**To:** carrier design team. **Subject:** overhead monorail carrier for floor assemblies

Our plant-building group needs a self-propelled electrified monorail carrier to move floor assemblies from body shop to paint shop. We expect to build 120 a year. Each ships with one 6 m length of track and its suspension, so that it can be commissioned on site.

**Load**
- 500 kg, up to 2.7 m long and 1.3 m high, with its mass midway between the seats.
- Seats: two round 62 mm holes, 790 mm apart across the track. 1,030 mm further along and 107 mm higher are two 12 mm ribs, 690 mm apart.
- A load may land on one side first. The stations have guide faces 616 mm apart, 10 to 50 mm above the carrier's underside.

**Track and travel**
- Level 180 x 60 rail to VDI 3643, with curves of 1.5 m radius.
- 60 m/min on straights, 30 m/min in curves; acceleration 0.5 m/s² laden.
- 400 V three-phase power and commands reach the carrier along the track.

**Limits**
- Carrier no longer than 4.3 m and no wider than 1.1 m.
- At most 2.8 m from the ceiling steel to the carrier's underside.
- Empty carrier at most 500 kg.
- Indoors, 5 to 40 °C.

**Safety and recovery**
- It stops by itself when power fails, and before it touches a standing carrier ahead.
- A laden carrier that runs into the end of the track at full speed, under power, must be caught.
- With a dead drive, one person must be able to free it and push it, laden, with no more than 250 N.

**Cost**
- Aim for a manufacturing cost of €9,000 per carrier, without track.

Layout, materials, processes and suppliers are open.

---

## What the load asks of the carrier

Mass estimates for the empty carrier run from 400 to 435 kg. I size for the heavier, so 935 kg laden. Three cases govern:

- **Travel:** 185 N to roll, plus 935 x 0.5 = 468 N to accelerate. With the rotating parts, about 690 N.
- **One-sided landing:** 4.9 kN at 410 mm from the rail's plane is 2.0 kNm of roll.
- **Running into the end:** 935 x 1²/2 = 468 J, plus 1,130 N of drive over 99 mm = 112 J, plus about 37 J in the rotating parts, makes about 620 J.

## A frame around the load

| Option | At 500 kg | Verdict |
|---|---|---|
| One post behind the load, front open | 4.9 kN x 2.12 m = 10.4 kNm; 198 MPa in a 120 x 100 x 4 post before the frame's own weight | too near the yield of S235 |
| Closed frame, two posts | 3.3 kNm shared by two 100 x 100 x 4 bottom tubes: 37 MPa | chosen |

Each beam is a pair of tubes, one on either side of the 120 mm posts. The gap between the top tubes takes the swivel housings, which sink 65 mm into the beam's depth and save headroom. Flat gussets tie the corners.

The load sits 282 mm forward of the frame's middle. The front trolley then carries (825 + 282)/1,650 = 67% of it, which gives a single driven wheel its grip.

## Holding the load

Two polyamide blocks with 60 mm noses enter the floor's holes. Two notched polyamide horns on a raised bar take the ribs. Plastic spares the sheet metal. Supports and stand are screwed on, so they can be changed for another floor.

## When the load lands on one side

The trolleys' guide rollers stand in rows 162 mm apart. Alone, they would take 2.0 kNm/0.162 m over four rollers, or 3.1 kN each, and each swivel pin would see 1.0 kNm, or 240 MPa. So an outrigger at each lower corner carries a steady roller. The rollers span 612 mm, 2 mm inside each guide face. Their lever to the rail is 2.14 m, so the guides hold the load with 0.94 kN.

## Trolleys that follow a 1.5 m curve

Two C-shaped trolleys wrap the rail, each with one 160 mm wheel and eight guide rollers. At a wheelbase of 1,650 mm each turns asin(825/1,500) = 33° against the frame; the swivels allow 45°. A thrust bearing carries the weight and two bronze bushes guide the 35 mm pin.

The frame hangs 142.5 mm from the middle of the C's spine. 4.8 kN there gives 684 Nm; two plates 20 thick and 45 deep see about 53 MPa.

## One drive, and a way to free it

A second drive would add about two thirds to the grip, but also a motor, gearbox and inverter. The cost aim rules it out if one wheel grips, and it does: 690 N on 5.6 kN needs a friction of 0.12.

| Travel axis | Needed | Given |
|---|---|---|
| Force | 690 N | 5 Nm x 12.25 x 0.83/0.08 m = 636 N, taken as 630 N rated; 1,130 N peak |
| Motor speed at 60 m/min | 1,460 rpm | 1,430 rpm at 50 Hz, so 51 Hz |
| Wheel load | 5.6 kN | 750 kg rating, 7.4 kN |
| Output shaft | 248 Nm at the gear's shoulder | 32 mm: about 80 MPa |

A motor across the track would reach about 526 of the 550 mm that I have each side, and take the inverter box's place. Laid along the rail, it needs a right-angle stage. A single worm stage of 12:1 would set the motor some 22 mm lower, where the tightest curve leaves no room beside the rail's flange, and put a bronze wheel where the clutch belongs. I choose a four-start worm (28:4) and a spur pair (42:24).

The last gear runs free on a bush. A sprung sleeve locks it to the shaft with four dogs, and a hand lever with a cam withdraws the sleeve.

## The ends of the track

A pin bars each end, and a shock absorber under the rail meets the trolley before it does. The absorber acts 285 mm below the wheel axis, close to the swivel, so the swivel pin sees little bending. Rated 900 J, it has room for the 620 J. The near end has a funnel that lifts the collector shoes into the bars; the far end has a splice plate for the next length.

## Pieces, materials and processes at 120 a year

| Family | Material | Process | What it asks of the shape |
|---|---|---|---|
| Frame, supports | S235 tube and plate | saw, laser, weld | square cuts; vents in closed tubes |
| Trolley bodies | S355 plate | laser, weld, then machine | bores reachable from open sides |
| Gear case | grey iron | sand casting, milling | 1.2° draft, one core |
| Worm, gears | 16MnCr5 | turn; chase the worm, hob the gears; case harden, grind | run-outs for tools |
| Wheel shafts, swivel pins | 42CrMo4 | turn, harden the pins, grind | stepped seats |
| Locators | PA6 | mill from plate | reachable in one or two set-ups |
| Guide rollers | acetal | turn | a lip that snaps over the bearing |
| Boxes, lids | DC01 sheet | laser, bend | corner reliefs |

The volume pays for a simple casting pattern, but not for moulds or press tools. That is why the locators are milled and the plates laser cut.

## What I buy

Brake motor, inverter, tyred wheels, throated worm wheel, bearings, collectors, conductor bars, shock absorbers, scanner, switching edge and steady rollers.

## Power and signals

Six bars lie on the rail's web: three phases, earth, and two for a 24 V signal loop. Shoes on the rear trolley feed the control box. Power and control cables run along a top tube to the inverter on the front trolley, with a slack bow at each swivel. A copper strap earths the frame past each greased swivel.

## Assembly and service

1. Weld, machine and paint the frame and trolley bodies.
2. Build the gearbox, close it and screw it to its trolley; then fit the wheel and the motor.
3. Run both trolleys on at the open end of the rail, drop in the pins and bolt on the absorbers.
4. Lift the frame on to the swivel pins; fit thrust bearings, nuts and cross pins.
5. Bolt on the supports, wire up and close the boxes.

To take a carrier off, unbolt one absorber and draw its pin. Oil drains through a plug underneath.

## Check against the brief

| Target | Verdict |
|---|---|
| 500 kg | met by calculation for static stress: 37 MPa in the S235 tubes, 53 MPa in the S355 C plates; fatigue of the welds and the output shaft's shoulder has yet to be worked out; proof load to be done |
| Load 2.7 x 1.3 m | met: 160 mm to the front post, 1.50 m of height |
| Seats | met: noses 790 apart, notches 690 apart and 107 higher |
| One-sided landing | 0.94 kN on two steady rollers in the guides, their rating to be had from the supplier; not allowed outside them |
| Length 4.3 m | met: 3.86 m over buffer and switching edge |
| Width 1.1 m | met: 0.97 m over the rest blocks |
| Height 2.8 m | met: 2.52 m |
| Empty mass 500 kg | met on the estimate; to be weighed |
| 60 m/min, 0.5 m/s² | met: 51 Hz, and 690 N of the 1,130 N peak |
| 1.5 m curve, 30 m/min | swivels meet it; the motor clears the rail by about 5 mm, less up to 2.5 mm as the guide rollers' play turns the trolley, to be tested; a roller bears 0.7 kN of its bearing's 3.75 kN |
| Power and commands along the track | met with six bars |
| 6 m of 180 x 60 track | met: one length on four hangers |
| 5 to 40 °C | to be tested: the rollers' grip on their bearings when warm; to be worked out: the inverter's heat in its closed box |
| Stop on power failure | met by the spring brake: 10 x 12.25/0.08 = 1.5 kN, about 0.3 m laden |
| Stop before the carrier ahead | to be tested: the scanner sees 3 m, a normal stop takes 1 m |
| End of track | energy met; the stop takes at least 620 J/0.099 m = 6.3 kN, for which the load's hold on its seats and the stop block's screws must still be calculated; a laden run-in to be tested |
| Free and push with 250 N | freeing: missed until there is a platform to do it from; pushing: 185 N estimated, to be tested; the clutch lever is 2.4 m above the carrier's underside, so it takes a step to reach. A hard pull can topple someone off a step, so the lever must be worked from a wheeled platform with a guard rail, to be tried beside a load and with the drive wound up |
| €9,000 | not costed, which needs quotes before release; served by one drive, bought wheels, and laser-cut and welded bodies |

Drawbacks that stay open:

- With the clutch out, the brake no longer holds the carrier. On the level rail it stays where it is left, but let go at 1 m/s it rolls on for about 468 J/185 N = 2.5 m, so the way ahead must be clear; the push test must confirm both.
- The lever pulls harder while the drive is wound up; if one person can't work it then, it must be longer, and cranked to pass over the wheel.
- The switching edge is a last resort, since the carrier runs on about 0.3 m after it trips. That can crush a person, so the plant must fence off the track, with gates that cut the 400 V and so close the brake.
- Empty, a full brake application asks for a grip of about 0.67, so the wheel may skid. I have to measure that stop, and choose a weaker brake if it does.
- The rear end has no guards, so the carrier may back only in a cleared block of track. People can still step into that block, so the fence must enclose it too.

The fence and the platform lie outside the model that follows, and the plant-building group has yet to agree to them. Still to be worked out with the group are the fence's line and gates, and the platform's height, which depends on how high the track hangs above the floor. Until both are in place, people aren't protected, and I can't release the carrier for running.

design.py (build123d, millimetres) builds the pieces and their assembly, and ends with product, the parts list, where each made piece names the folder of its shop programs. Part 1 of 4:

FILE: design.py
"""Electrified monorail carrier: two trolleys, one of them driven, under them a closed hanger frame, on one length of rail."""
from collections import namedtuple
from math import acos, atan, atan2, cos, degrees, hypot, pi, radians, sin, sqrt, tan

from build123d import *


# A round piece: steps (diameter, length) from z = 0, grooves (z, width, diameter) outside and in the bore, edge chamfer.
Turned = namedtuple("Turned", "outside bore grooves bore_grooves edge", defaults=((), (), (), 0.5))
Tube = namedtuple("Tube", "w h wall length")
Plate = namedtuple("Plate", "w h t r")
Key = namedtuple("Key", "w h length depth")  # DIN 6885 A; depth of the seat in the shaft
Tapped = namedtuple("Tapped", "d thread drilled")

PITCH = {3: 0.5, 4: 0.7, 5: 0.8, 6: 1, 8: 1.25, 10: 1.5, 12: 1.75}
TAP_DRILL = {3: 2.5, 4: 3.3, 5: 4.2, 6: 5, 8: 6.8, 10: 8.5, 12: 10.2}
CLEAR = {3: 3.4, 4: 4.5, 5: 5.5, 6: 6.6, 8: 9, 10: 11, 12: 13.5}
COUNTERBORE, COUNTERSINK = {5: 9.5, 8: 17}, {6: 13.5}  # ISO 4762, ISO 10642
PRESS, SLIP, RUN = 0.03, 0.02, 0.05  # on the shaft's diameter
SEAT, CUP_SEAT = 0.01, 0.02  # a pressed bearing ring is so tight on its shaft (k5) and in its housing (N7); a sliding one has g5 or H7
WASHER_T, CONTACT_T, LUG_T = 1.6, 1.2, 1  # ISO 7089, M6 and M8; contact washer; cable lug
KEY_PLAY = 0.3  # over the key, in the hub


def corners(x, y, about=(0, 0)):
    return [(about[0] + i * x, about[1] + j * y) for i, j in ((-1, -1), (1, -1), (1, 1), (-1, 1))]


def polar(r, angle, about=(0, 0)):
    return (about[0] + r * cos(radians(angle)), about[1] + r * sin(radians(angle)))


def circle_of(count, d, start=0, about=(0, 0)):
    return [polar(d / 2, start + k * 360 / count, about) for k in range(count)]


# ---------------------------------------------------------------- hanger frame
FRAME_LENGTH, FRAME_TOP = 3800, 2000
GUSSET_T = 8
WALL = 4  # of all tubes but the end blocks
POST = Tube(120, 100, WALL, FRAME_TOP)
TOP_TUBE = Tube(80, 120, WALL, FRAME_LENGTH - 2 * GUSSET_T)
BOTTOM_TUBE = Tube(100, 100, WALL, TOP_TUBE.length)
POST_Y = TOP_TUBE.length / 2 - POST.h / 2
BEAM_Z = BOTTOM_TUBE.h
UPPER_FLARE, LOWER_FLARE = (50, 175), (85, 185)  # from the tube to the gusset's shoulder and to its narrow end
BUFFER = Plate(200, 40, 12, 3)
BUFFER_SCREWS = [(-80, 0), (80, 0)]
UPPER_BUFFER_AT, LOWER_BUFFER_AT = 25, 135  # from the frame's top and bottom
BEAM_CLAMP_Y, NOSE_CLAMP_Y = [-450, -150, 150, 450], [1200, 1500]  # cable clamps on the right top tube
CLAMP_Y = BEAM_CLAMP_Y + NOSE_CLAMP_Y
VENT_D = 6  # lets the air out of a tube that is welded shut
# In the stations, guides bear on a roller at each lower corner, so that a load that lands on one side doesn't wring the trolleys.
OUTRIGGER_W, OUTRIGGER_T, OUTRIGGER_Z, STEADY_X, STEADY_D, STEADY_W = 60, 15, 50, 270, 72, 25
OUTRIGGER_Y, OUTRIGGER_L = BOTTOM_TUBE.length / 2 - OUTRIGGER_W / 2 - 8, STEADY_X - POST.w / 2 - BOTTOM_TUBE.w
STEADY_STUD_D, STEADY_COLLAR = 12, 6

# ---------------------------------------------------------------- guards on the leading post
# The carrier runs towards +y; it backs only inside a block of track that the plant has cleared.
EDGE_AT, STOP_AT, SCANNER_AT = 870, 1500, 1640  # switching edge, stop button, range sensor
POST_GLAND_AT, POST_GLAND_HOLE = 1950, 16.5
EDGE_BASE, EDGE_W, EDGE_H = Plate(70, 1100, 4, 3), 36, 55  # it meets the post of the carrier ahead 15 before the buffers touch
GUARD_BASE, GUARD_HOLES, EDGE_HOLES = Plate(76, 100, 4, 5), [(0, -43), (0, 43)], [*corners(27, 480), (-27, 0), (27, 0)]
GUARD_OUTLETS = [(0, EDGE_AT), (0, STOP_AT), (0, SCANNER_AT)]
GUARD_SCREWS = [(x, z + y) for z, spots in ((EDGE_AT, EDGE_HOLES), (STOP_AT, GUARD_HOLES), (SCANNER_AT, GUARD_HOLES)) for x, y in spots]

# ---------------------------------------------------------------- load supports
ARM, ARM_Y = Tube(70, 70, WALL, 950), -235
ARM_CAP = Plate(66, 66, 4, 6)
SUPPORT_X = 410
SUPPORT_PAD, SUPPORT_FOOT, SUPPORT_HEAD = Plate(130, 90, 12, 4), Plate(130, 90, 8, 4), Plate(140, 80, 10, 4)
SUPPORT_POST = Tube(50, 50, WALL, 140)
SUPPORT_BOLTS = [(-47, 0), (47, 0)]
REST = Plate(150, 70, 42, 8)
REST_NOSE_X, REST_NOSE_W, REST_NOSE_H, REST_NOSE_LEAD = -15, 60, 22, 7  # the nose stands inboard
REST_SCREWS, REST_SEAT = [(-57, 0), (57, 0)], 20
STAND_Y = 800
STAND_PAD, STAND_BASE = Plate(310, 120, 12, 4), Plate(340, 120, 10, 4)
STAND_BOLTS, STAND_DOWELS, STAND_DOWEL_D = corners(40, 40), [(0, -40), (0, 40)], 10
STAND_LEG, LEG_X = Tube(50, 50, WALL, 275), 128
STAND_BAR = Tube(50, 50, WALL, 490)
END_BLOCK, END_CAP, END_DROP = Tube(80, 80, 8, 76), Plate(76, 76, 4, 14), 8
LEDGE_T = 12  # carries the horn
LEDGE = [(-46, -46), (40, -46), (40, -150), (80, -150), (80, 80), (40, 80), (40, 46), (-46, 46)]
HORN_T, HORN_X = 25, 60
HORN = [(-140, 0), (70, 0), (70, 170), (40, 170), (10, 100), (-20, 100), (-45, 130), (-80, 130), (-140, 30)]
HORN_SCREWS, HORN_TAP = [-95, 58], Tapped(8, 25, 30)

# ---------------------------------------------------------------- track; from here on z counts from the wheel axis
WHEEL_D, WHEEL_W, TYRE_W, TYRE_T, CROWN, SQUASH = 160, 60, 58, 10, 0.2, 0.3  # drawn so far into the rail; laden, it sinks 1 more
RAIL_H, RAIL_W, RAIL_FLANGE, RAIL_WEB, RAIL_EDGE, RAIL_ROOT = 180, 60, 18, 10, 1.5, 6  # VDI 3643
RAIL_LENGTH, RAIL_START, RAIL_GAP = 6000, -3625, 85
RAIL_MID = -(WHEEL_D + RAIL_H) / 2
BEAM_TOP = RAIL_MID - RAIL_H / 2 - RAIL_GAP
AXLE_Z = FRAME_TOP - BEAM_TOP
CLIP_PITCH, CLIP_FIRST, CLIP_COUNT, CLIP_L, CLIP_H = 125, 185, 47, 20, 118
CLIP_AT = [CLIP_FIRST + k * CLIP_PITCH for k in range(CLIP_COUNT)]
CLIP_SCREW_Z, CLIP_FRONT = (-22, 22), 26
BAR_Z = (51, 37, 7, -7, -37, -51)  # L1, L2, L3, PE, and plus and minus of the signal loop
BAR_BACK, BAR_FACE, BAR_FRONT, BAR_H, BAR_SLOT = 12, 18, 24, 11, 6
HANGER_AT = [250, 1375, 3375, 5740]  # the hangers stand behind the rail
HANGER_T, HANGER_TOP = 15, 165
HANGER_PAD, HANGER_HEAD = Plate(110, 120, 12, 5), Plate(300, 120, 12, 5)
HANGER_X = -RAIL_WEB / 2 - HANGER_PAD.t
HANGER = [(HANGER_X, -205), (HANGER_X, -135), (-115, -135), (-115, 115), (100, 115), (100, HANGER_TOP), (-190, HANGER_TOP), (-190, -205)]
HANGER_BOLTS, CEILING_BOLTS = corners(34, 40), corners(125, 40)

# ---------------------------------------------------------------- ends of the rail
# Carriers are run on at the near end: a funnel lifts their shoes into the bars and holds the feed, and a pin then bars the way back.
FUNNEL_L, FUNNEL_RAMP, FUNNEL_MOUTH, FUNNEL_LIP, CONNECTOR_L = 115, 60, 13, 0.8, 40
FEED_AT, FEED_HOLE, FEED_D, RAIL_EARTH_AT = FUNNEL_RAMP + CONNECTOR_L / 2, 8, 5, 140
FEEDS = [(z, FEED_AT) for z in BAR_Z]
FEED_BOX_AT, FEED_BOX_HOLES = (-152, -20), [(0, -57), (0, 57)]
STOP_PIN_X, STOP_PIN_AT, STOP_PIN_D, STOP_PIN_HOLE, STOP_PIN_OUT = -19, (100, 5815), 12, 12.5, 45
# A shock absorber under the rail halts the carrier before each pin. It meets the C plate low, to spare the swivel pin
ABSORBER_D, ABSORBER_PITCH, ABSORBER_L, ABSORBER_BORE_L, ABSORBER_ROD, ABSORBER_STROKE = 33, 1.5, 190, 180, 12, 100
ABSORBER_NOSE, ABSORBER_SPARE, ABSORBER_NUT = 16, 1, (40, 6.5)  # its body behind the pin's face, and the stroke that the pin leaves
STOP_BLOCK, STOP_BLOCK_AT = Plate(RAIL_W, 50, 50, 0), 75  # holds the absorber; its middle lies so far behind the pin's face
STOP_BLOCK_SCREWS = [(x, y) for x in (-22, 22) for y in (-15, 0, 15)]
STOP_FACE_AT = (STOP_PIN_AT[0] + STOP_PIN_D / 2, STOP_PIN_AT[1] - STOP_PIN_D / 2)
STOP_TAPS = [(x, along + y) for along in (STOP_FACE_AT[0] - STOP_BLOCK_AT, STOP_FACE_AT[1] + STOP_BLOCK_AT) for x, y in STOP_BLOCK_SCREWS]
# At the far end a splice plate and six connectors take the next length; until it is joined, a second pin bars the way.
# Under the laden wheel either end sinks less than 0.3.
SPLICE, SPLICE_APART, JOINT_COVER_L, JOINT_SCREW_AT = Plate(350, 120, 12, 5), 125, 90, RAIL_LENGTH - 30
SPLICE_BOLTS = [(s * SPLICE_APART + y, z) for s in (-1, 1) for y, z in HANGER_BOLTS]
MARK, STATIONS = Plate(15, 80, 0.5, 0), (0, 1000)  # reflectors between the bars, which the mark sensor faces at these travels
RAIL_TAPS = [(z, along) for along in (*CLIP_AT, FEED_AT, JOINT_SCREW_AT) for z in CLIP_SCREW_Z]
RAIL_BOLTS = [(z, along + y) for along in (*HANGER_AT, RAIL_LENGTH - SPLICE_APART) for y, z in HANGER_BOLTS]

# ---------------------------------------------------------------- trolley body
WHEELBASE, SWIVEL = 1650, 45
TROLLEY_HALF, C_T = 140, 20
STOP_REACH = WHEELBASE / 2 + TROLLEY_HALF + STOP_PIN_D / 2
TRAVEL = (RAIL_START + STOP_PIN_AT[0] + STOP_REACH, RAIL_START + STOP_PIN_AT[1] - STOP_REACH)  # from one stop pin to the other
RUN_OFF = -3325  # with the near pin drawn and its absorber unbolted, the idler trolley has left the rail here
BODY_HALF = TROLLEY_HALF - C_T
BODY_GAP = 10  # to the rail, above and below
DECK_Z, FOOT_TOP = RAIL_MID + RAIL_H / 2 + BODY_GAP, RAIL_MID - RAIL_H / 2 - BODY_GAP
ARM_TIP, THROAT, SPINE, C_TOP, C_BOTTOM, C_BEVEL = -80, 120, 165, -36, -325, 50
DECK_T, FOOT_T, WEB_T, HEAD_BLANK, HEAD_T = 15, 25, 8, 25, 23  # the head plate is faced after welding
WHEEL_BAY = (WHEEL_W / 2 + 5, 62)  # the deck's opening: how far in, and half its length
MOUNT_X, PILOT_D, MOUNT_SCREWS = 78, 86, corners(38, 38)  # face for the gearbox or the idler hub
HEAD_HALF, DECK_END, FOOT_END = 60, MOUNT_X - 1, 136
WEB_TOP, CONDUIT_HOLE = -95, 32.5
BRACKET_X, BRACKET_T, BRACKET_TOP, BRACKET_BOTTOM = 242, 4, 55, -270
BRACKET_BEND = BRACKET_X - BRACKET_T
BRACKET_SCREWS = [(143, z) for z in (-308, -285, -127, -102)]
BRACKET_CUT = -112  # the flange under the motor ends here
FLANGE_FOOT = [(128, C_BOTTOM), (160, C_BOTTOM), (215, BRACKET_BOTTOM), (BRACKET_BEND, BRACKET_BOTTOM)]
TALL_FLANGE = [*FLANGE_FOOT, (BRACKET_BEND, BRACKET_TOP), (208, BRACKET_TOP), (140, -85), (128, -85)]
LOW_FLANGE = [*FLANGE_FOOT, (BRACKET_BEND, BRACKET_CUT), (128, BRACKET_CUT)]
WINDOW_AT, WINDOW = (185, -182), (30, 60, 4)
SENSOR_HOLE, MARK_SENSOR_AT = 18.5, (48, RAIL_MID + CLIP_SCREW_Z[0])  # an M18 sensor
C_EARTH_AT, SADDLE_EARTH_AT, WEB_EARTH_AT, C_CLAMP_AT = (0, -308), (0, -95), (-85, -215), (45, -303)

# ---------------------------------------------------------------- guide rollers
ROLLER_D, ROLLER_PLAY, ROLLER_Y = 60, 0.5, 88  # a 1.5 m curve, the rail's width, the drilling, the press fit and warmth take 0.4 of the play
ROLLERS = corners((RAIL_W + ROLLER_D) / 2 + ROLLER_PLAY, ROLLER_Y)
ROLLER = Turned([(ROLLER_D, 16)], [(31, 2.5), (34.3, 13.5)], bore_grooves=[(2.5, 11, 34.8)])  # a bearing 6202 snaps in behind the lip, and stays tight when warm
# At 30 m/min in a 1.5 m curve a roller bears 0.7 kN. In the stations the steady rollers take what a one-sided load would add.
# Without them it would bear 3.1 kN: the bearing stands 3.75, and the stud's collar lifts at 90 Nm, against 60.
STUD_D, STUD_HEX, STUD_COLLAR, STUD_SHANK, STUD_THREAD, STUD_HOLE = 12, 22, 10, 42, 31, 12.1
STUD_SEAT = STUD_COLLAR + 3.5
ROLLER_STUD = Turned([(STUD_D, STUD_SHANK), (26, STUD_COLLAR), (20, STUD_SEAT - STUD_COLLAR), (15 + SEAT, 14.5)],
                     grooves=[(STUD_SHANK + STUD_SEAT + 11, 1.3, 14.3)])

# ---------------------------------------------------------------- swivels
SADDLE, SADDLE_TOP = Plate(POST.w, 220, 12, 0), BEAM_TOP - 14
HOUSING_D, HOUSING_SCREWS = 64, circle_of(4, 88, 45)
PIN_SEAT_D, PIN_D, BUSH_D, BUSH_L, THRUST_SEAT = 36, 35, 42, 30, 8
HOUSING_Z, NIPPLE_AT = -410, 76
SWIVEL_HOUSING = Turned([(HOUSING_D, 24), (108, 15), (HOUSING_D, 75)], [(52.2, THRUST_SEAT), (BUSH_D, 106)], edge=1)  # thrust bearing 51107
SWIVEL_BUSH = Turned([(BUSH_D + 2 * PRESS, BUSH_L)], [(PIN_D + 0.05, BUSH_L)])  # the bore closes to size as it is pressed in
PIN_Z, PIN_THREAD, SWIVEL_PITCH, CROSS_PIN_AT, CROSS_PIN_D = -452, 39, 1.5, 9.5, 6
SWIVEL_PIN = Turned([(30, PIN_THREAD), (PIN_D - RUN, 118), (PIN_SEAT_D + 0.04, FOOT_T), (48, 6)], grooves=[(PIN_THREAD - 3, 3, 27.7)], edge=1)

# ---------------------------------------------------------------- wheels and idler hub
# The iron hub is drawn on to its seat (H7/p6) by the shaft's thread; the key's flank bears 48 MPa at the inverter's peak and 65 under the brake.
WHEEL_SEAT_D, WHEEL_KEY, WHEEL_KEY_AT, SHAFT_TAP = 30, Key(8, 7, 50, 4), 28, Tapped(10, 24, 29)
WHEEL_CORE = Turned([(WHEEL_D - 2 * TYRE_T, WHEEL_W)], [(WHEEL_SEAT_D, WHEEL_W)])
WHEEL_HUB_D, WHEEL_RIM_D, WHEEL_DISH = 56, 122, 22
SHAFT_X, NOSE_X = 1 - WHEEL_W / 2, 40  # where both wheel shafts and both bearing housings begin
WHEEL_SEAT = (WHEEL_SEAT_D + PRESS, WHEEL_W / 2 - SHAFT_X)
HUB_BEARINGS = (42, 119)  # 6306
IDLER_HUB = Turned([(PILOT_D - RUN, MOUNT_X - NOSE_X), (126, 16), (86, 46)], [(72 - CUP_SEAT, 100)],
                   bore_grooves=[(21, 2.65, 75), (76.35, 2.65, 75)], edge=1)
IDLER_SHAFT = Turned([WHEEL_SEAT, (39, 12), (30 + SEAT, 102)], grooves=[(167, 1.6, 28.6)], edge=1)

# ---------------------------------------------------------------- gearbox, 12.25 : 1
SPUR_M, PINION_Z, GEAR_Z, BACKLASH = 2, 24, 42, 0.1
WORM_M, WORM_STARTS, WORM_WHEEL_Z, LEAD_ANGLE = 2, 4, 28, 19
WORM_WHEEL_R = WORM_M * WORM_WHEEL_Z / cos(radians(LEAD_ANGLE)) / 2
WORM_LEAD = pi * WORM_M * WORM_STARTS / cos(radians(LEAD_ANGLE))
WORM_D, WORM_ROOT, WORM_GROOVE, WORM_FLANK, WORM_L = 28.6, 19.6, 1.8, 21, 40
COUNTER_Y = -SPUR_M * (PINION_Z + GEAR_Z) / 2
WORM_X, WORM_Z, WORM_Y, MOTOR_Y = 177, -42, -155, -160
FLOOR_X, COVER_X, COVER_T, GASKET_T = 102, 208, 18, 0.5
RIM_X = COVER_X - GASKET_T
CASE_OUTSIDE, CASE_ROOM, DRAFT = (-114, 68, -73, 66, 10), (-105, 53, -64, 52, 26), 1.2  # y from, to, z from, to, corner
COVER_OUTLINE, CASE_STOCK, ROOM_FILLET, TOP_HOLE_DEPTH = (-113, 67, -72, 66, 10), 4, 4, 28
PAD_X, PAD_H = 115, 4  # the machined pad on top
NECK_D, MOTOR_FLANGE_D, MOTOR_FLANGE_T, MOTOR_FLANGE_CONE, MOTOR_SPIGOT = 60, 160, 11, 8, 110  # IEC 71 B5
MOTOR_SCREWS = circle_of(4, 130, 45)
WORM_BORES = [(MOTOR_SPIGOT, 4), (47 - CUP_SEAT, 32), (40, 36), (32, 75)]  # diameter, depth from the motor flange
TAIL_BORE, TAIL_LEAD_IN, TAIL_CAP_L = (24, 28), 1.5, 7  # right through the end wall: the bearing goes in from outside, and a cap shuts it
WORM_RING_GROOVE = (18.15, 1.85, 49.5)  # DIN 472
NOSE_BORES = [(68 - CUP_SEAT, 30), (60, 64)]  # seal and bearing 32008
CASE_NOSE = Turned([(PILOT_D - RUN, MOUNT_X - NOSE_X)], NOSE_BORES, edge=1)
COUNTER_BORES = [(35, 11), (26, 12)]  # bearing 6202; it slides in, so the cover comes off by hand
COVER_BORES = [(42 - CUP_SEAT, 15), (37, COVER_T)]  # bearing 32004
COVER_SCREWS, COVER_DOWELS = [(-103, -64), (57, -64), (57, 55), (-103, 55)], [(-70, 59), (60, -10)]
CASE_TAP, DOWEL_D, DOWEL_DEPTH, DOWEL_POSITION = Tapped(8, 17, 20), 6, 12, 0.025
CAP_SCREWS, CAP_TAP = circle_of(3, 58, 90), Tapped(5, 10, 13)
CAP_SEAT = 7.5
BEARING_CAP = Turned([(72, 13)], [(40, 10), (0, 3)], edge=1)
PLUG_D, PLUG_PITCH, FILLER_AT, DRAIN_AT, DRAIN_SEAT = 10, 1, (190, 10), (15, 195), (18, -71)  # seat: diameter and level of the spot face
# 0.7 l of oil stand at the middle of the sight glass, 20 deep in the nose and 8 in the cover's bore: both taper bearings dip in.
OIL_LEVEL, GLASS_D, GLASS_PITCH, GLASS_SEAT, PORT_DEPTH = -10, 16, 1.5, (26, 65.5), 18
GLASS_AT = (OIL_LEVEL, 140)
GEAR_X, GEAR_W, GEAR_BORE, PINION_W = 105, 18, 37, 20
SLEEVE_D, SLEEVE_KEY, SLEEVE_KEY_AT = 32, Key(8, 7, 28, 4), 167.8  # the keys' ends back the gear's shim: no ring groove where the shaft bends most
SLEEVE_KEY_TURNS = (0, 180)  # two keys, so that the torque doesn't press the sleeve on its shaft
OUTPUT_THREAD, OUTPUT_PITCH = 10, 1
# Laden, the shaft slopes under 4 minutes in its bearings, and bends with 80 MPa at the gear's shoulder.
# Its last shoulder stops 1.5 short of the spring seat, which the spring holds against the cone: the nut alone sets the bearings, to 0.03 of play.
OUTPUT_SHAFT = Turned([WHEEL_SEAT, (50, 21), (40 + 2 * SEAT, 21), (39, 31), (SLEEVE_D - RUN, 97.5), (20, 34.5)], grooves=[(252, 2, 18.5)])
GEAR_BUSH = Turned([(44, 2), (GEAR_BORE + PRESS, GEAR_W)], [(SLEEVE_D + 0.03, GEAR_W + 2)])  # the bore closes to size as it is pressed in
CLUTCH_GEAR = Turned([(SPUR_M * (GEAR_Z + 2), GEAR_W)], [(GEAR_BORE, GEAR_W)])
DOGS, DOG_W, DOG_L, DOG_BITE, DOG_R, DOG_POCKET = 4, 12, 6, 4, 28.5, (15, 15, 3.2)  # 3 of play give the dogs time to drop right in
SLEEVE_X = GEAR_X + GEAR_W - DOG_BITE
DOG_SLEEVE = Turned([(65, 12), (52, 22.6), (48, 9.4)], [(50, DOG_L), (SLEEVE_D, 38)], grooves=[(38.6, 1.85, 45.5)])
COLLAR_X, COLLAR = 153.6, Turned([(70, 4)], [(48.2, 4)], edge=0.3)  # it runs in oil, and may bear on the yoke's studs with the spring's 130 N
SPRING_X, SPRING_END, CLUTCH_SPRING = 163, 202, dict(wire=3, outer=40, active_coils=4, free_length=66)
SPRING_SEAT = Turned([(41, 3), (26, 6)], [(20.2, 9)], edge=0.3)
COUNTER_X, COUNTER_SEAT_D, COUNTER_KEY = 91, 20, Key(6, 6, 40, 3.5)  # its flank bears 35 MPa at the rated torque and 82 under the brake
PINION_AT, COUNTER_KEY_AT = 13, WORM_X - COUNTER_X
PINION_SHAFT = Turned([(15 + SEAT, 11), (20, 2), (SPUR_M * (PINION_Z + 2), PINION_W), (24, 31), (COUNTER_SEAT_D + SEAT, 52.8), (15 + SEAT, 11)],
                      grooves=[(108, 1.3, 19)])
# The throated wheel touches along lines: 310 MPa at the rated 29 Nm and 420 at the peak (DIN 3996), where its bronze stands 520.
WORM_WHEEL = Turned([(36, 14), (66, 16), (36, 14)], [(COUNTER_SEAT_D, 44)])
WORM_THROAT_R, HOB_R, HOB_PLAY = -WORM_Z - WORM_WHEEL_R - WORM_M, WORM_D / 2 + 0.5, 0.15  # backlash: each flank of the worm lies so far inside the hob's
MOTOR_SHAFT_D, MOTOR_KEY, MOTOR_KEY_AT, WORM_KEYWAY_L = 14, Key(5, 5, 16, 3), -15, 20
WORM_AT = COUNTER_Y - WORM_L / 2 - WORM_Y
# The motor's socket is ground to F7 after hardening; its keyway runs out into an undercut, with room for the chips behind.
WORM = Turned([(25 + SEAT, 27), (WORM_D, 82), (19, 99), (12 + SEAT, 6)], [(MOTOR_SHAFT_D + 0.03, WORM_KEYWAY_L + 8), (MOTOR_SHAFT_D - 0.2, 8), (0, 178)],
              grooves=[(13.7, 1.3, 23.9), (WORM_AT - 28, 28, 19)], bore_grooves=[(WORM_KEYWAY_L, 8, 19.5)])
WORM_BEARINGS = (15, 208)  # 6005 and 6901, along the worm
PINION_TURN = 180 / PINION_Z
WORM_TURN = 270 - 180 / WORM_STARTS - 180 * WORM_L / WORM_LEAD

# ---------------------------------------------------------------- clutch release
CASE_TOP = CASE_OUTSIDE[3]
YOKE_X, YOKE_T, YOKE_D, YOKE_HOLE, YOKE_BAR = 136.5, 12, 76, 55, (-56, 46, 20, 40, 3)
YOKE_RELIEF = 57  # lets the pinion pass, so that the countershaft goes in by itself
YOKE_BUTTONS, BUTTON_D = [(0, -32.5), (0, 32.5)], 4
PIVOT_AT, PIVOT_D, PIVOT_SEAT_D = (YOKE_X + YOKE_T / 2, 40), 8, 10
YOKE_PIN = Turned([(PIVOT_D - RUN, 23.2), (PIVOT_SEAT_D + 0.025, 25.8)], grooves=[(2, 0.9, 6)])
CAM_AT, CAM_D, CAM_PIN_D, CAM_THROW, CAM_Z, CAM_PIN_L = (136, -42), 24, 12, 5.5, 22, 28
CAM_FLATS, CAM_TAP, CAM_SWING = 12, Tapped(6, 12, 15), 200  # 12 degrees past centre, as the yoke leans 8
CLUTCH_CAM = Turned([(CAM_D - RUN, 51), (16, 5.8)], grooves=[(35, 2.65, 20.5), (43.9, 4.2, 18)])  # the O-ring is squeezed by an eighth
LEVER_Z, LEVER_T, LEVER_L, LEVER_W, LEVER_HUB, LEVER_ANGLE = 73, 6, 95, 18, 44, 80
KEEPER_T, KEEPER_SCREWS, KEEPER_TAP = 4, [polar(28, a) for a in (LEVER_ANGLE - 30, LEVER_ANGLE + CAM_SWING + 30)], Tapped(6, 9.5, 11.5)
DETENTS = [polar(15.5, LEVER_ANGLE + 180 + swing) for swing in (0, CAM_SWING)]  # a sprung ball in the lever drops into the keeper at both ends
DETENT_HOLE, DETENT_BALL, DETENT_GAP = 2.8, 3.5, 0.2
DETENT_Z = CASE_TOP + KEEPER_T + sqrt(DETENT_BALL ** 2 - DETENT_HOLE ** 2) / 2

# ---------------------------------------------------------------- motor
MOTOR_D, MOTOR_L, TERMINAL_BOX_AT, MOTOR_GLAND_AT = 176, 300, 105, 97  # the short frame clears the rail in a 1.5 m curve

# ---------------------------------------------------------------- collectors
# Each shoe rocks on a trailing arm, and the arm swings in a swivel: the shoe follows its bar 9 in and out, and 7 up and down.
# Tyre wear, a step at a joint, 4 of carbon wear and the 2.6 by which a 1.5 m curve draws the bar away lie within that.
# The block is screwed on from behind the web, through holes that let it be set 1.5 each way; it slides out along the rail with its shoes.
BLOCK, BLOCK_Y, BLOCK_POCKET = Plate(74, 126, 28, 4), 77, (12, 3)
BLOCK_SCREWS, BLOCK_TAP, BLOCK_SETTING_HOLE, BLOCK_WASHER_T = corners(27, 44), Tapped(6, 17, 20), 9, 3
HOLDER, HOLDER_Y, HOLDER_SCREWS, HOLDER_TAP = Plate(16, 120, 25, 2), 104, [(0, z) for z in CLIP_SCREW_Z], Tapped(5, 18, 21)
ARM_PIVOT, ARM_PAD, SHOE_PIVOT, PIVOT_PIN = (75, 85), (55, 57), (38, 0), 4  # x from the middle of the rail, y along it
SHOE_ARM_W, SHOE_ARM_T, SHOE_L, SHOE_T, SHOE_LEAD_AT = 10, 7.4, 70, 4, (43, -22)
SHOE_STROKE, SHOE_LIFT, SHOE_ROCK = 6.5, 7, 7  # degrees each way, of arm, swivel and shoe
SHOE_SPRING = dict(wire=1, outer=11, active_coils=7, free_length=57)  # 25 N on the arm, 8 N on the shoe; it also centres the swivel
SHOE_SPRING_L = THROAT - BLOCK.t + BLOCK_POCKET[1] - ARM_PAD[0]

# ---------------------------------------------------------------- boxes; places count from the middle of a box's back
BOX_L, BOX_H, BOX_D, SHEET_T, BOX_AT = 300, 210, 104, 1.5, (5, -60)
BOX_X = BRACKET_X + BRACKET_T
LID_D, LID_PLAY, FOAM_T, FOAM_SQUEEZE, FOAM_W, FOAM_R = 20, 0.3, 6, 2, 10, 2
LID_L, LID_H = (size + 2 * (SHEET_T + LID_PLAY) for size in (BOX_L, BOX_H))
LID_TOP = BOX_D + FOAM_T - FOAM_SQUEEZE + SHEET_T
LID_SCREW_X, LID_SCREW_DOWN = (-100, 100), 12.5
CORNER_GAP, CORNER_RELIEF = 0.2, 1.5
PANEL, PANEL_Z, DEVICE_HOLE = Plate(76, 180, 2, 5), 48, 22.5
ISOLATOR_Y, BUTTON_Y = 41, -23
SOCKET_CUTOUT, SOCKET_SCREWS = (35, 65, 3), corners(16, 41.5)  # Han 10 B bulkhead housing
BOX_SCREWS, EARTH_STUD_AT, LID_STUD_AT, STUD_LUGS = corners(100, 85), (-122, -60), (-110, -65), (90, 45, 0)
ENTRY_AT, ENTRY_HOLE, ENTRY_ROOM = (-60, -70), 25.3, 36  # a gland M25 x 1.5 in the back of each box, and its room in the bracket
ENTRY_WIRES = ([*[(spot, 4) for spot in circle_of(6, 11, 90)], ((0, 0), 3)], [((-3, 0), 8), ((5, 2.5), 4), ((4, -4), 3)])
CONDUIT_AT = (BOX_AT[0] + ENTRY_AT[0], BOX_AT[1] + ENTRY_AT[1])  # shuts in the unfused leads from the web to the gland
BOX_BACK_HOLES = [(BOX_SCREWS, CLEAR[6]), ([ENTRY_AT], ENTRY_HOLE), ([EARTH_STUD_AT], 5)]
CLINCH_HOLE, STANDOFF_HOLE, CABLE_D, CABLE_APART = 5.4, 4.2, 8, 11
GLAND_HOLE, GLAND_Z, CONTROL_GLANDS, DRIVE_GLAND, NOSE_GLAND = 16.3, 45, (-25, -70), -10, 110  # M16 x 1.5
DIN_RAIL_AT, DIN_RAIL_L, DIN_SCREW_X = (30, 42), 200, 75  # EN 60715
DIN_SCREWS = [(DIN_RAIL_AT[0] + s * DIN_SCREW_X, DIN_RAIL_AT[1]) for s in (-1, 1)]
TERMINALS_X, BREAKER_X, SUPPLY_X, CONTACTOR_X = -44, 5, 54, 99
BOARD, BOARD_AT, BOARD_HOLES = Plate(120, 70, 1.6, 2), (32, -48), (55, 30)
STANDOFFS, STANDOFF_L = corners(*BOARD_HOLES, BOARD_AT), 10
INVERTER_AT, INVERTER_HOLES, RECTIFIER_AT, RECTIFIER_HOLES = (40, 8), (74, 50), (-85, 25), [(0, -24), (0, 24)]
RESISTOR_AT, RESISTOR_HOLES = (20, 85), [(-45, 0), (45, 0)]
STRIP_AT, STRIP_HOLES = (55, -80), [(-30, 0), (30, 0)]
DRIVE_UNITS = ((INVERTER_AT, corners(*INVERTER_HOLES)), (RECTIFIER_AT, RECTIFIER_HOLES), (RESISTOR_AT, RESISTOR_HOLES), (STRIP_AT, STRIP_HOLES))
DRIVE_UNIT_SCREWS = [(unit[0] + x, unit[1] + y) for unit, spots in DRIVE_UNITS for x, y in spots]
PLUGS = {"J2": (-42, 28), "J1": (4, 28), "J5": (38, 28), "J4": (-8, -28), "J6": (30, -28)}  # on the board


# ================================================================ shared sketches and features
UP = (Align.CENTER, Align.CENTER, Align.MIN)
DOWN = (Align.CENTER, Align.CENTER, Align.MAX)
FACING = {"+z": ((1, 0, 0), (0, 0, 1)), "-z": ((1, 0, 0), (0, 0, -1)), "+x": ((0, 1, 0), (1, 0, 0)),
          "-x": ((0, 1, 0), (-1, 0, 0)), "+y": ((1, 0, 0), (0, 1, 0)), "-y": ((1, 0, 0), (0, -1, 0))}


def at(x=0, y=0, z=0, way="+z", turn=0):
    """The place whose own z axis points that way, turned about it."""
    return Location(Plane((x, y, z), *FACING[way])) * Rot(0, 0, turn)


def length_of(piece):
    return sum(length for _, length in piece.outside)


def contour(steps, edge, side=1):
    """(radius, z) along the steps, with each corner that stands out chamfered; side is -1 in a bore."""
    points, z = [], 0
    for k, (d, length) in enumerate(steps):
        ends = []
        for other in (k - 1, k + 1):
            drop = side * (d - steps[other][0]) / 2 if 0 <= other < len(steps) else edge
            ends.append(0 if not d else max(drop, 0) if drop < edge + 0.3 else edge)
        points += [(d / 2 - side * ends[0], z), (d / 2, z + ends[0]), (d / 2, z + length - ends[1]), (d / 2 - side * ends[1], z + length)]
        z += length
    return [p for p, q in zip(points, [(-1, -1), *points]) if hypot(p[0] - q[0], p[1] - q[1]) > 1e-6]


def half_section(piece):
    bore = piece.bore or [(0, length_of(piece))]
    with BuildSketch(Plane.XZ) as section:
        Polygon(*contour(piece.outside, piece.edge), *contour(bore, piece.edge, -1)[::-1], align=None)
        for grooves, side in ((piece.grooves, Align.MIN), (piece.bore_grooves, Align.MAX)):
            for z, width, d in grooves:
                with Locations((d / 2, z)):
                    Rectangle(d / 2, width, align=(side, Align.MIN), mode=Mode.SUBTRACT)
    return section.sketch


def tube_section(tube):
    with BuildSketch() as section:
        RectangleRounded(tube.w, tube.h, 2 * tube.wall)
        RectangleRounded(tube.w - 2 * tube.wall, tube.h - 2 * tube.wall, tube.wall, mode=Mode.SUBTRACT)
    return section.sketch


def plate_outline(plate):
    with BuildSketch() as outline:
        Rectangle(plate.w, plate.h)
        if plate.r:
            fillet(outline.vertices(), plate.r)
    return outline.sketch


def span_outline(x0, x1, y0, y1, r, z=0):
    with BuildSketch(Plane.XY.offset(z)) as outline:
        with Locations(((x0 + x1) / 2, (y0 + y1) / 2)):
            RectangleRounded(x1 - x0, y1 - y0, r)
    return outline.sketch


def gusset_outline(tube, flare, start):
    """y counts from the frame's edge towards the middle of the post."""
    side = [(POST.w / 2 + tube.w, start), (POST.w / 2 + tube.w, tube.h + flare[0]), (POST.w / 2, tube.h + flare[1])]
    with BuildSketch() as outline:
        Polygon(*side, *[(-x, y) for x, y in side[::-1]], align=None)
        fillet(outline.vertices(), 5)
    return outline.sketch


def gear_outline(module, teeth, tip_d, backlash, helix=0):
    """Involute teeth of 20 degrees, the first one on +x."""
    pitch_r = module * teeth / cos(radians(helix)) / 2
    pressure = atan(tan(radians(20)) / cos(radians(helix)))
    base_r, root_r = pitch_r * cos(pressure), pitch_r - 1.25 * module
    at_base = pi / teeth / 2 - backlash / pitch_r / 2 + tan(pressure) - pressure
    start_r = max(base_r, root_r)
    radii = [start_r + (tip_d / 2 - start_r) * (k / 4) ** 1.5 for k in range(5)]
    flank = [(r, degrees(at_base - tan(acos(base_r / r)) + acos(base_r / r))) for r in radii]
    foot, tip, step = flank[0][1], flank[-1][1], 360 / teeth
    with BuildSketch() as outline:
        with BuildLine():
            for a in (k * step for k in range(teeth)):
                for s in (-1, 1):
                    if root_r < base_r:
                        Line(polar(root_r, a + s * foot), polar(base_r, a + s * foot))
                    Spline(*[polar(r, a + s * half) for r, half in flank])
                CenterArc((0, 0), tip_d / 2, a - tip, 2 * tip)
                CenterArc((0, 0), root_r, a + foot, step - 2 * foot)
        make_face()
    return outline.sketch


def worm_outline():
    """The cross-section of a straight-flanked worm, the first groove on +x."""
    radii = [(WORM_ROOT + (WORM_D - WORM_ROOT) * k / 4) / 2 for k in range(5)]
    flank = [(r, 360 * (WORM_GROOVE / 2 + (r - radii[0]) * tan(radians(WORM_FLANK))) / WORM_LEAD) for r in radii]
    root, tip, step = flank[0][1], flank[-1][1], 360 / WORM_STARTS
    with BuildSketch(Plane.XY.offset(WORM_AT)) as outline:
        with BuildLine():
            for a in (k * step for k in range(WORM_STARTS)):
                for s in (-1, 1):
                    Spline(*[polar(r, a + s * half) for r, half in flank])
                CenterArc((0, 0), WORM_ROOT / 2, a - root, 2 * root)
                CenterArc((0, 0), WORM_D / 2, a + tip, step - 2 * tip)
        make_face()
    return outline.sketch


def channel_section(plane, width, depth):
    """A sheet that lies on z = 0 with both edges bent up at a radius of one thickness."""
    with BuildSketch(plane) as section:
        for inset, mode in ((0, Mode.ADD), (SHEET_T, Mode.SUBTRACT)):
            with Locations((0, depth)):
                RectangleRounded(width - 2 * inset, 2 * (depth - inset), 2 * SHEET_T - inset, mode=mode)
        Rectangle(width, depth, align=(Align.CENTER, Align.MIN), mode=Mode.INTERSECT)
    return section.sketch


def pan(length, height, depth):
    """Adds a tray with four flanges; the end flanges lap the edges of the long ones."""
    bend = 2 * SHEET_T
    extrude(channel_section(Plane.XZ, length, depth), height / 2 - bend, both=True)
    extrude(channel_section(Plane.YZ, height, depth), length / 2 - bend, both=True)
    with Locations(*[(s * (length - SHEET_T) / 2, 0, depth) for s in (-1, 1)]):
        Box(SHEET_T, height, depth - bend - CORNER_RELIEF, align=DOWN)
    with Locations(*[(0, s * (height - SHEET_T) / 2, depth) for s in (-1, 1)]):
        Box(length - 2 * (SHEET_T + CORNER_GAP), SHEET_T, depth - bend - CORNER_RELIEF, align=DOWN)


def holes(spots, d, depth=None, face=Location()):
    """Cuts holes into that face: right through, or flat-bottomed."""
    with Locations(*[face * Pos(*spot) for spot in spots]):
        if depth:
            Cylinder(d / 2, depth, align=DOWN, mode=Mode.SUBTRACT)
        else:
            Hole(d / 2)


def tapped(spots, tap, face):
    holes(spots, tap.d, tap.thread, face)
    holes(spots, TAP_DRILL[tap.d], tap.drilled, face)


def lead_in(spot, d, face, size=0.5):
    with Locations(face * Pos(*spot)):
        Cone(d / 2, d / 2 + size, size, align=DOWN, mode=Mode.SUBTRACT)


def key_seat(key, shaft_d, z):
    with BuildSketch(Plane.YZ.offset(shaft_d / 2 - key.depth)) as seat:
        with Locations((0, z)):
            SlotOverall(key.length, key.w, rotation=90)
    return seat.sketch


def keyway_top(key, bore_d):
    return bore_d / 2 - key.depth + key.h + KEY_PLAY


def keyway(key, bore_d):
    with BuildSketch() as way:
        Rectangle(keyway_top(key, bore_d), key.w, align=(Align.MIN, Align.CENTER))
    return way.sketch


CENTRE = [(0, 0)]


# ================================================================ hanger frame
def make_post():
    with BuildPart() as post:
        extrude(tube_section(POST), POST.length)
    return post.part


NOSE_FACE, POST_GLAND = at(0, -POST.h / 2, 0, "-y"), at(0, POST.h / 2, POST_GLAND_AT, "+y")


def make_nose_post():
    """The post that leads; it carries the guards, and their cable runs down inside."""
    with BuildPart() as post:
        extrude(tube_section(POST), POST.length)
        holes(GUARD_OUTLETS, DEVICE_HOLE, WALL, NOSE_FACE)
        holes(GUARD_SCREWS, 4, WALL, NOSE_FACE)
        holes(CENTRE, POST_GLAND_HOLE, WALL, POST_GLAND)
    return post.part


def make_top_tube():
    with BuildPart() as tube:
        extrude(tube_section(TOP_TUBE), TOP_TUBE.length / 2, both=True)
        holes(CENTRE, VENT_D, WALL, at(0, TOP_TUBE.h / 2, 0, "+y"))
    return tube.part


def make_cable_tube():
    """The top tube on the conductor side."""
    with BuildPart() as tube:
        extrude(tube_section(TOP_TUBE), TOP_TUBE.length / 2, both=True)
        holes([(0, y) for y in CLAMP_Y], 4, WALL, at(0, TOP_TUBE.h / 2, 0, "+y"))
    return tube.part


def make_bottom_tube():
    with BuildPart() as tube:
        extrude(tube_section(BOTTOM_TUBE), BOTTOM_TUBE.length / 2, both=True)
        holes(CENTRE, VENT_D, WALL, at(0, -BOTTOM_TUBE.h / 2, 0, "-y"))
    return tube.part


def make_upper_gusset():
    with BuildPart() as gusset:
        extrude(gusset_outline(TOP_TUBE, UPPER_FLARE, 0), GUSSET_T)
        holes(BUFFER_SCREWS, 6, face=at(0, UPPER_BUFFER_AT))
    return gusset.part


def make_upper_inner_gusset():
    with BuildPart() as gusset:
        extrude(gusset_outline(TOP_TUBE, UPPER_FLARE, TOP_TUBE.h), GUSSET_T)
    return gusset.part


def make_lower_gusset():
    with BuildPart() as gusset:
        extrude(gusset_outline(BOTTOM_TUBE, LOWER_FLARE, 0), GUSSET_T)
        holes(BUFFER_SCREWS, 6, face=at(0, LOWER_BUFFER_AT))
    return gusset.part


def make_buffer():
    with BuildPart() as buffer:
        extrude(plate_outline(BUFFER), BUFFER.t)
        with Locations(*[(x, y, BUFFER.t) for x, y in BUFFER_SCREWS]):
            CounterSinkHole(CLEAR[6] / 2, COUNTERSINK[6] / 2, counter_sink_angle=90)
    return buffer.part


def make_outrigger():
    with BuildPart() as outrigger:
        with BuildSketch():
            Circle(OUTRIGGER_W / 2)
            Rectangle(OUTRIGGER_L, OUTRIGGER_W, align=(Align.MAX, Align.CENTER))
        extrude(amount=OUTRIGGER_T)
        holes(CENTRE, STEADY_STUD_D)
    return outrigger.part


def make_saddle():
    with BuildPart() as saddle:
        extrude(plate_outline(SADDLE), SADDLE.t)
        holes(CENTRE, HOUSING_D + 0.5)
        holes(HOUSING_SCREWS, CLEAR[10])
        holes([SADDLE_EARTH_AT], 6)
    return saddle.part


# ================================================================ load supports
def make_cross_arm():
    with BuildPart() as arm:
        extrude(tube_section(ARM), ARM.length / 2, both=True)
        holes(CENTRE, VENT_D, WALL, at(0, -ARM.h / 2, 0, "-y"))
    return arm.part


def make_arm_cap():
    with BuildPart() as cap:
        extrude(plate_outline(ARM_CAP), ARM_CAP.t)
    return cap.part


def make_support_pad():
    with BuildPart() as pad:
        extrude(plate_outline(SUPPORT_PAD), SUPPORT_PAD.t)
        holes(SUPPORT_BOLTS, 10)
    return pad.part


def make_support_foot():
    with BuildPart() as foot:
        extrude(plate_outline(SUPPORT_FOOT), SUPPORT_FOOT.t)
        holes(SUPPORT_BOLTS + CENTRE, CLEAR[10])  # the middle one vents the post
    return foot.part


def make_support_post():
    with BuildPart() as post:
        extrude(tube_section(SUPPORT_POST), SUPPORT_POST.length)
    return post.part


def make_support_head():
    with BuildPart() as head:
        extrude(plate_outline(SUPPORT_HEAD), SUPPORT_HEAD.t)
        holes(REST_SCREWS, 8)
    return head.part


def make_rest_block():
    with BuildPart() as block:
        extrude(plate_outline(REST), REST.t)
        with BuildSketch(Plane.XY.offset(REST.t)):
            with Locations((REST_NOSE_X, 0)):
                Circle(REST_NOSE_W / 2)
        extrude(amount=REST_NOSE_H)
        chamfer(block.edges().group_by(Axis.Z)[-1], REST_NOSE_LEAD)
        holes(REST_SCREWS, CLEAR[8])
        holes(REST_SCREWS, COUNTERBORE[8], REST.t - REST_SEAT, at(z=REST.t))
    return block.part


def make_stand_pad():
    with BuildPart() as pad:
        extrude(plate_outline(STAND_PAD), STAND_PAD.t)
        holes(STAND_BOLTS, 12)
        holes(STAND_DOWELS, STAND_DOWEL_D)
    return pad.part


def make_stand_base():
    with BuildPart() as base:
        extrude(plate_outline(STAND_BASE), STAND_BASE.t)
        holes(STAND_BOLTS + [(-LEG_X, 0), (LEG_X, 0)], CLEAR[12])  # the outer two vent the legs
        holes(STAND_DOWELS, STAND_DOWEL_D)
    return base.part


def make_stand_leg():
    with BuildPart() as leg:
        extrude(tube_section(STAND_LEG), STAND_LEG.length)
    return leg.part


def make_stand_bar():
    with BuildPart() as bar:
        extrude(tube_section(STAND_BAR), STAND_BAR.length / 2, both=True)
        holes(CENTRE, VENT_D, WALL, at(0, -STAND_BAR.h / 2, 0, "-y"))
    return bar.part


def make_end_block():
    with BuildPart() as block:
        extrude(tube_section(END_BLOCK), END_BLOCK.length)
    return block.part


def make_end_cap():
    with BuildPart() as cap:
        extrude(plate_outline(END_CAP), END_CAP.t)
    return cap.part


def make_ledge():
    with BuildPart() as ledge:
        with BuildSketch() as outline:
            Polygon(*LEDGE, align=None)
            fillet(outline.vertices(), 4)
        extrude(amount=LEDGE_T)
        holes([(HORN_X, y) for y in HORN_SCREWS] + CENTRE, CLEAR[8])  # the middle one vents the end block
    return ledge.part


def make_horn():
    with BuildPart() as horn:
        with BuildSketch() as outline:
            Polygon(*HORN, align=None)
            fillet(outline.vertices().filter_by(lambda v: v.Y > 0), 12)
        extrude(amount=HORN_T)
        tapped([(x, HORN_T / 2) for x in HORN_SCREWS], HORN_TAP, at(way="-y"))
    return horn.part


# ================================================================ track
def rail_section():
    with BuildSketch() as section:
        Rectangle(RAIL_WEB, RAIL_H)
        with GridLocations(0, RAIL_H - RAIL_FLANGE, 1, 2):
            RectangleRounded(RAIL_W, RAIL_FLANGE, RAIL_EDGE)
        fillet(section.vertices().filter_by(lambda v: abs(v.X) < RAIL_WEB and abs(v.Y) < RAIL_H / 2 - 1), RAIL_ROOT)
    return section.sketch


RAIL_UNDERSIDE = at(0, RAIL_H / 2, way="+y", turn=180)


def make_rail():
    web = at(RAIL_WEB / 2, way="+x")
    with BuildPart() as rail:
        extrude(rail_section(), RAIL_LENGTH)
        holes(RAIL_TAPS, 5, RAIL_WEB, web)
        holes(RAIL_BOLTS, CLEAR[10], RAIL_WEB, web)
        holes(FEEDS, FEED_HOLE, RAIL_WEB, web)
        holes([(0, RAIL_EARTH_AT)], 6, RAIL_WEB, web)
        holes([(STOP_PIN_X, along) for along in STOP_PIN_AT], STOP_PIN_HOLE, face=at(way="-y"))
        holes(STOP_TAPS, 6, RAIL_FLANGE, RAIL_UNDERSIDE)
    return rail.part


def make_stop_block():
    with BuildPart() as block:
        extrude(plate_outline(STOP_BLOCK), STOP_BLOCK.t / 2, both=True)
        holes(CENTRE, ABSORBER_D)
        holes(STOP_BLOCK_SCREWS, CLEAR[6], face=at(way="-y"))
    return block.part


def make_splice_plate():
    with BuildPart() as plate:
        extrude(plate_outline(SPLICE), SPLICE.t)
        holes(SPLICE_BOLTS, 10)
    return plate.part


def make_hanger():
    with BuildPart() as hanger:
        with BuildSketch() as outline:
            Polygon(*HANGER, align=None)
            fillet(outline.vertices().group_by(Axis.X)[1], 30)
            fillet(outline.vertices().group_by(Axis.X)[0], 60)
        extrude(amount=HANGER_T)
        holes(FEED_BOX_HOLES, 4, face=at(*FEED_BOX_AT))
    return hanger.part


def make_hanger_pad():
    with BuildPart() as pad:
        extrude(plate_outline(HANGER_PAD), HANGER_PAD.t)
        holes(HANGER_BOLTS, 10)
    return pad.part


def make_hanger_head():
    with BuildPart() as head:
        extrude(plate_outline(HANGER_HEAD), HANGER_HEAD.t)
        holes(CEILING_BOLTS, CLEAR[12])
    return head.part


# ================================================================ trolleys
def make_c_plate():
    with BuildPart() as plate:
        with BuildSketch() as outline:
            Polygon((ARM_TIP, C_BOTTOM), (SPINE - 5, C_BOTTOM), (SPINE, C_BOTTOM + 5), (SPINE, C_TOP - C_BEVEL), (SPINE - C_BEVEL, C_TOP),
                    (ARM_TIP, C_TOP), (ARM_TIP, DECK_Z), (THROAT, DECK_Z), (THROAT, FOOT_TOP), (ARM_TIP, FOOT_TOP), align=None)
            fillet(outline.vertices().filter_by_position(Axis.X, THROAT, THROAT), 24)
            fillet(outline.vertices().group_by(Axis.X)[0], 5)
        extrude(amount=C_T)
        holes(BRACKET_SCREWS, 8)
        holes([C_EARTH_AT], 6)
        holes([C_CLAMP_AT], 4)
    return plate.part


def make_deck():
    with BuildPart() as deck:
        with BuildSketch():
            with Locations((ARM_TIP, 0)):
                Rectangle(DECK_END - ARM_TIP, 2 * BODY_HALF, align=(Align.MIN, Align.CENTER))
            with Locations((WHEEL_BAY[0], 0)):
                RectangleRounded(WHEEL_D, 2 * WHEEL_BAY[1], 8, align=(Align.MAX, Align.CENTER), mode=Mode.SUBTRACT)
        extrude(amount=DECK_T)
        holes(ROLLERS, STUD_HOLE)
    return deck.part


def make_foot():
    with BuildPart() as foot:
        with BuildSketch():
            with Locations((ARM_TIP, 0)):
                Rectangle(FOOT_END - ARM_TIP, 2 * BODY_HALF, align=(Align.MIN, Align.CENTER))
        extrude(amount=FOOT_T)
        holes(ROLLERS, STUD_HOLE)
        holes(CENTRE, PIN_SEAT_D)
        lead_in((0, 0), PIN_SEAT_D, at(z=FOOT_T), 1)
    return foot.part


def make_head_plate():
    with BuildPart() as plate:
        with BuildSketch() as outline:
            with Locations((0, HEAD_HALF)):
                Rectangle(2 * HEAD_HALF, HEAD_HALF - DECK_Z - DECK_T, align=(Align.CENTER, Align.MAX))
            fillet(outline.vertices().group_by(Axis.Y)[-1], 22)
        extrude(amount=HEAD_T)
        holes(CENTRE, PILOT_D)
        lead_in((0, 0), PILOT_D, at(z=HEAD_T), 1)
        holes(MOUNT_SCREWS, CLEAR[8])
    return plate.part

def make_web():
    with BuildPart() as web:
        with BuildSketch():
            with Locations((0, FOOT_TOP)):
                Rectangle(2 * BODY_HALF, WEB_TOP - FOOT_TOP, align=(Align.CENTER, Align.MIN))
        extrude(amount=WEB_T)
        holes(BLOCK_SCREWS, BLOCK_SETTING_HOLE, face=at(BLOCK_Y, RAIL_MID))
        holes([CONDUIT_AT], CONDUIT_HOLE)
        holes([WEB_EARTH_AT], 6)
        holes([MARK_SENSOR_AT], SENSOR_HOLE)
    return web.part


def bracket(front_flange, unit_screws):
    """Adds the U that carries a box: its back lies on z = 0, x runs along the rail and y up."""
    bend = TROLLEY_HALF - BRACKET_T
    with Locations((0, (BRACKET_TOP + BRACKET_BOTTOM) / 2)):
        Box(2 * bend, BRACKET_TOP - BRACKET_BOTTOM, BRACKET_T, align=UP)
    for s, flange in ((-1, front_flange), (1, TALL_FLANGE)):
        top = max(z for _, z in flange)
        with BuildSketch(Plane.XZ.offset(-top)) as corner:
            with Locations((s * bend, -BRACKET_T)):
                Circle(2 * BRACKET_T)
                Circle(BRACKET_T, mode=Mode.SUBTRACT)
                Rectangle(3 * BRACKET_T, 3 * BRACKET_T, align=(Align.MIN if s > 0 else Align.MAX, Align.MIN), mode=Mode.INTERSECT)
        extrude(corner.sketch, top - BRACKET_BOTTOM)
        with BuildSketch(flange_plane(s)) as side:
            Polygon(*flange, align=None)
            with Locations(WINDOW_AT):
                RectangleRounded(*WINDOW, mode=Mode.SUBTRACT)
            with Locations(*[spot for spot in BRACKET_SCREWS if spot[1] < top]):
                Circle(CLEAR[8] / 2, mode=Mode.SUBTRACT)
        extrude(side.sketch, BRACKET_T, dir=(s, 0, 0))
        if top < BRACKET_TOP:  # bend relief
            with Locations((s * bend, top)):
                Box(2 * BRACKET_T, BRACKET_TOP - top, BRACKET_T, align=(Align.CENTER, Align.MIN, Align.MIN), mode=Mode.SUBTRACT)
    for spots, d in ((BOX_SCREWS, CLEAR[6]), ([ENTRY_AT], ENTRY_ROOM), (unit_screws, 4)):
        holes(spots, d, BRACKET_T, at(*BOX_AT, BRACKET_T))


def flange_plane(side):
    return Plane((side * TROLLEY_HALF, 0, -BRACKET_X), (0, 0, 1), (-1, 0, 0))


def make_idler_bracket():
    with BuildPart() as part:
        bracket(TALL_FLANGE, DIN_SCREWS)
    return part.part


def make_drive_bracket():
    with BuildPart() as part:
        bracket(LOW_FLANGE, DRIVE_UNIT_SCREWS)
    return part.part


def make_roller():
    with BuildPart() as roller:
        revolve(half_section(ROLLER))
    return roller.part


def make_roller_stud():
    with BuildPart() as stud:
        revolve(half_section(ROLLER_STUD))
        with BuildSketch():
            RegularPolygon(STUD_HEX / 2, 6, major_radius=False)
        extrude(amount=length_of(ROLLER_STUD), mode=Mode.INTERSECT)
    return stud.part


def make_swivel_pin():
    with BuildPart() as pin:
        revolve(half_section(SWIVEL_PIN))
        holes(CENTRE, CROSS_PIN_D, face=at(z=CROSS_PIN_AT, way="+y"))
    return pin.part


def make_swivel_housing():
    with BuildPart() as housing:
        revolve(half_section(SWIVEL_HOUSING))
        holes(HOUSING_SCREWS, 10)
        holes(CENTRE, 6, HOUSING_D / 2, at(-HOUSING_D / 2, 0, NIPPLE_AT, "-x"))
    return housing.part


def make_swivel_bush():
    with BuildPart() as bush:
        revolve(half_section(SWIVEL_BUSH))
    return bush.part


def make_idler_hub():
    with BuildPart() as hub:
        revolve(half_section(IDLER_HUB))
        holes(MOUNT_SCREWS, 8)
    return hub.part


def make_idler_shaft():
    with BuildPart() as shaft:
        revolve(half_section(IDLER_SHAFT))
        extrude(key_seat(WHEEL_KEY, WHEEL_SEAT_D, WHEEL_KEY_AT), WHEEL_KEY.h, mode=Mode.SUBTRACT)
        tapped(CENTRE, SHAFT_TAP, at(way="-z"))
    return shaft.part


# ================================================================ gearbox
MOTOR_FACE = at(MOTOR_Y, WORM_Z, WORM_X, "-x")
TOP_FACE = Location(Plane((0, CASE_TOP, 0), (0, 0, 1), (0, 1, 0)))
TAIL_FACE = at(CASE_OUTSIDE[1], WORM_Z, WORM_X, "+x")
GLASS_FACE, DRAIN_FACE = at(GLASS_SEAT[1], *GLASS_AT, "+x"), at(DRAIN_AT[0], DRAIN_SEAT[1], DRAIN_AT[1], "-y")


def bell_section(stock=0):
    """The neck and motor flange of the gear case, to be turned about the worm's axis."""
    rim, neck, back = MOTOR_FLANGE_D / 2, NECK_D / 2, MOTOR_FLANGE_T + MOTOR_FLANGE_CONE
    end = CASE_ROOM[0] + 10 - MOTOR_Y
    with BuildSketch(Plane((MOTOR_Y, WORM_Z, WORM_X))) as section:
        Polygon((-stock, 0), (end, 0), (end, neck), (back, neck), (MOTOR_FLANGE_T, rim), (-stock, rim), align=None)
        fillet(section.vertices().sort_by_distance((back, neck, 0))[0], 5)
    return section.sketch


def case_casting(top, rim, mount, stock=0):
    """Adds the solid body of the gear case; it is parted on the worm's axis, with draft both ways."""
    parting = span_outline(*CASE_OUTSIDE[:3], top, CASE_OUTSIDE[4], z=WORM_X)
    extrude(parting, rim - WORM_X, taper=DRAFT)
    extrude(parting, PAD_X - WORM_X, taper=DRAFT)
    extrude(span_outline(*CASE_OUTSIDE[:3], CASE_TOP - PAD_H, CASE_OUTSIDE[4], z=WORM_X), mount - WORM_X, taper=DRAFT)
    revolve(bell_section(stock), Axis((0, WORM_Z, WORM_X), (1, 0, 0)))
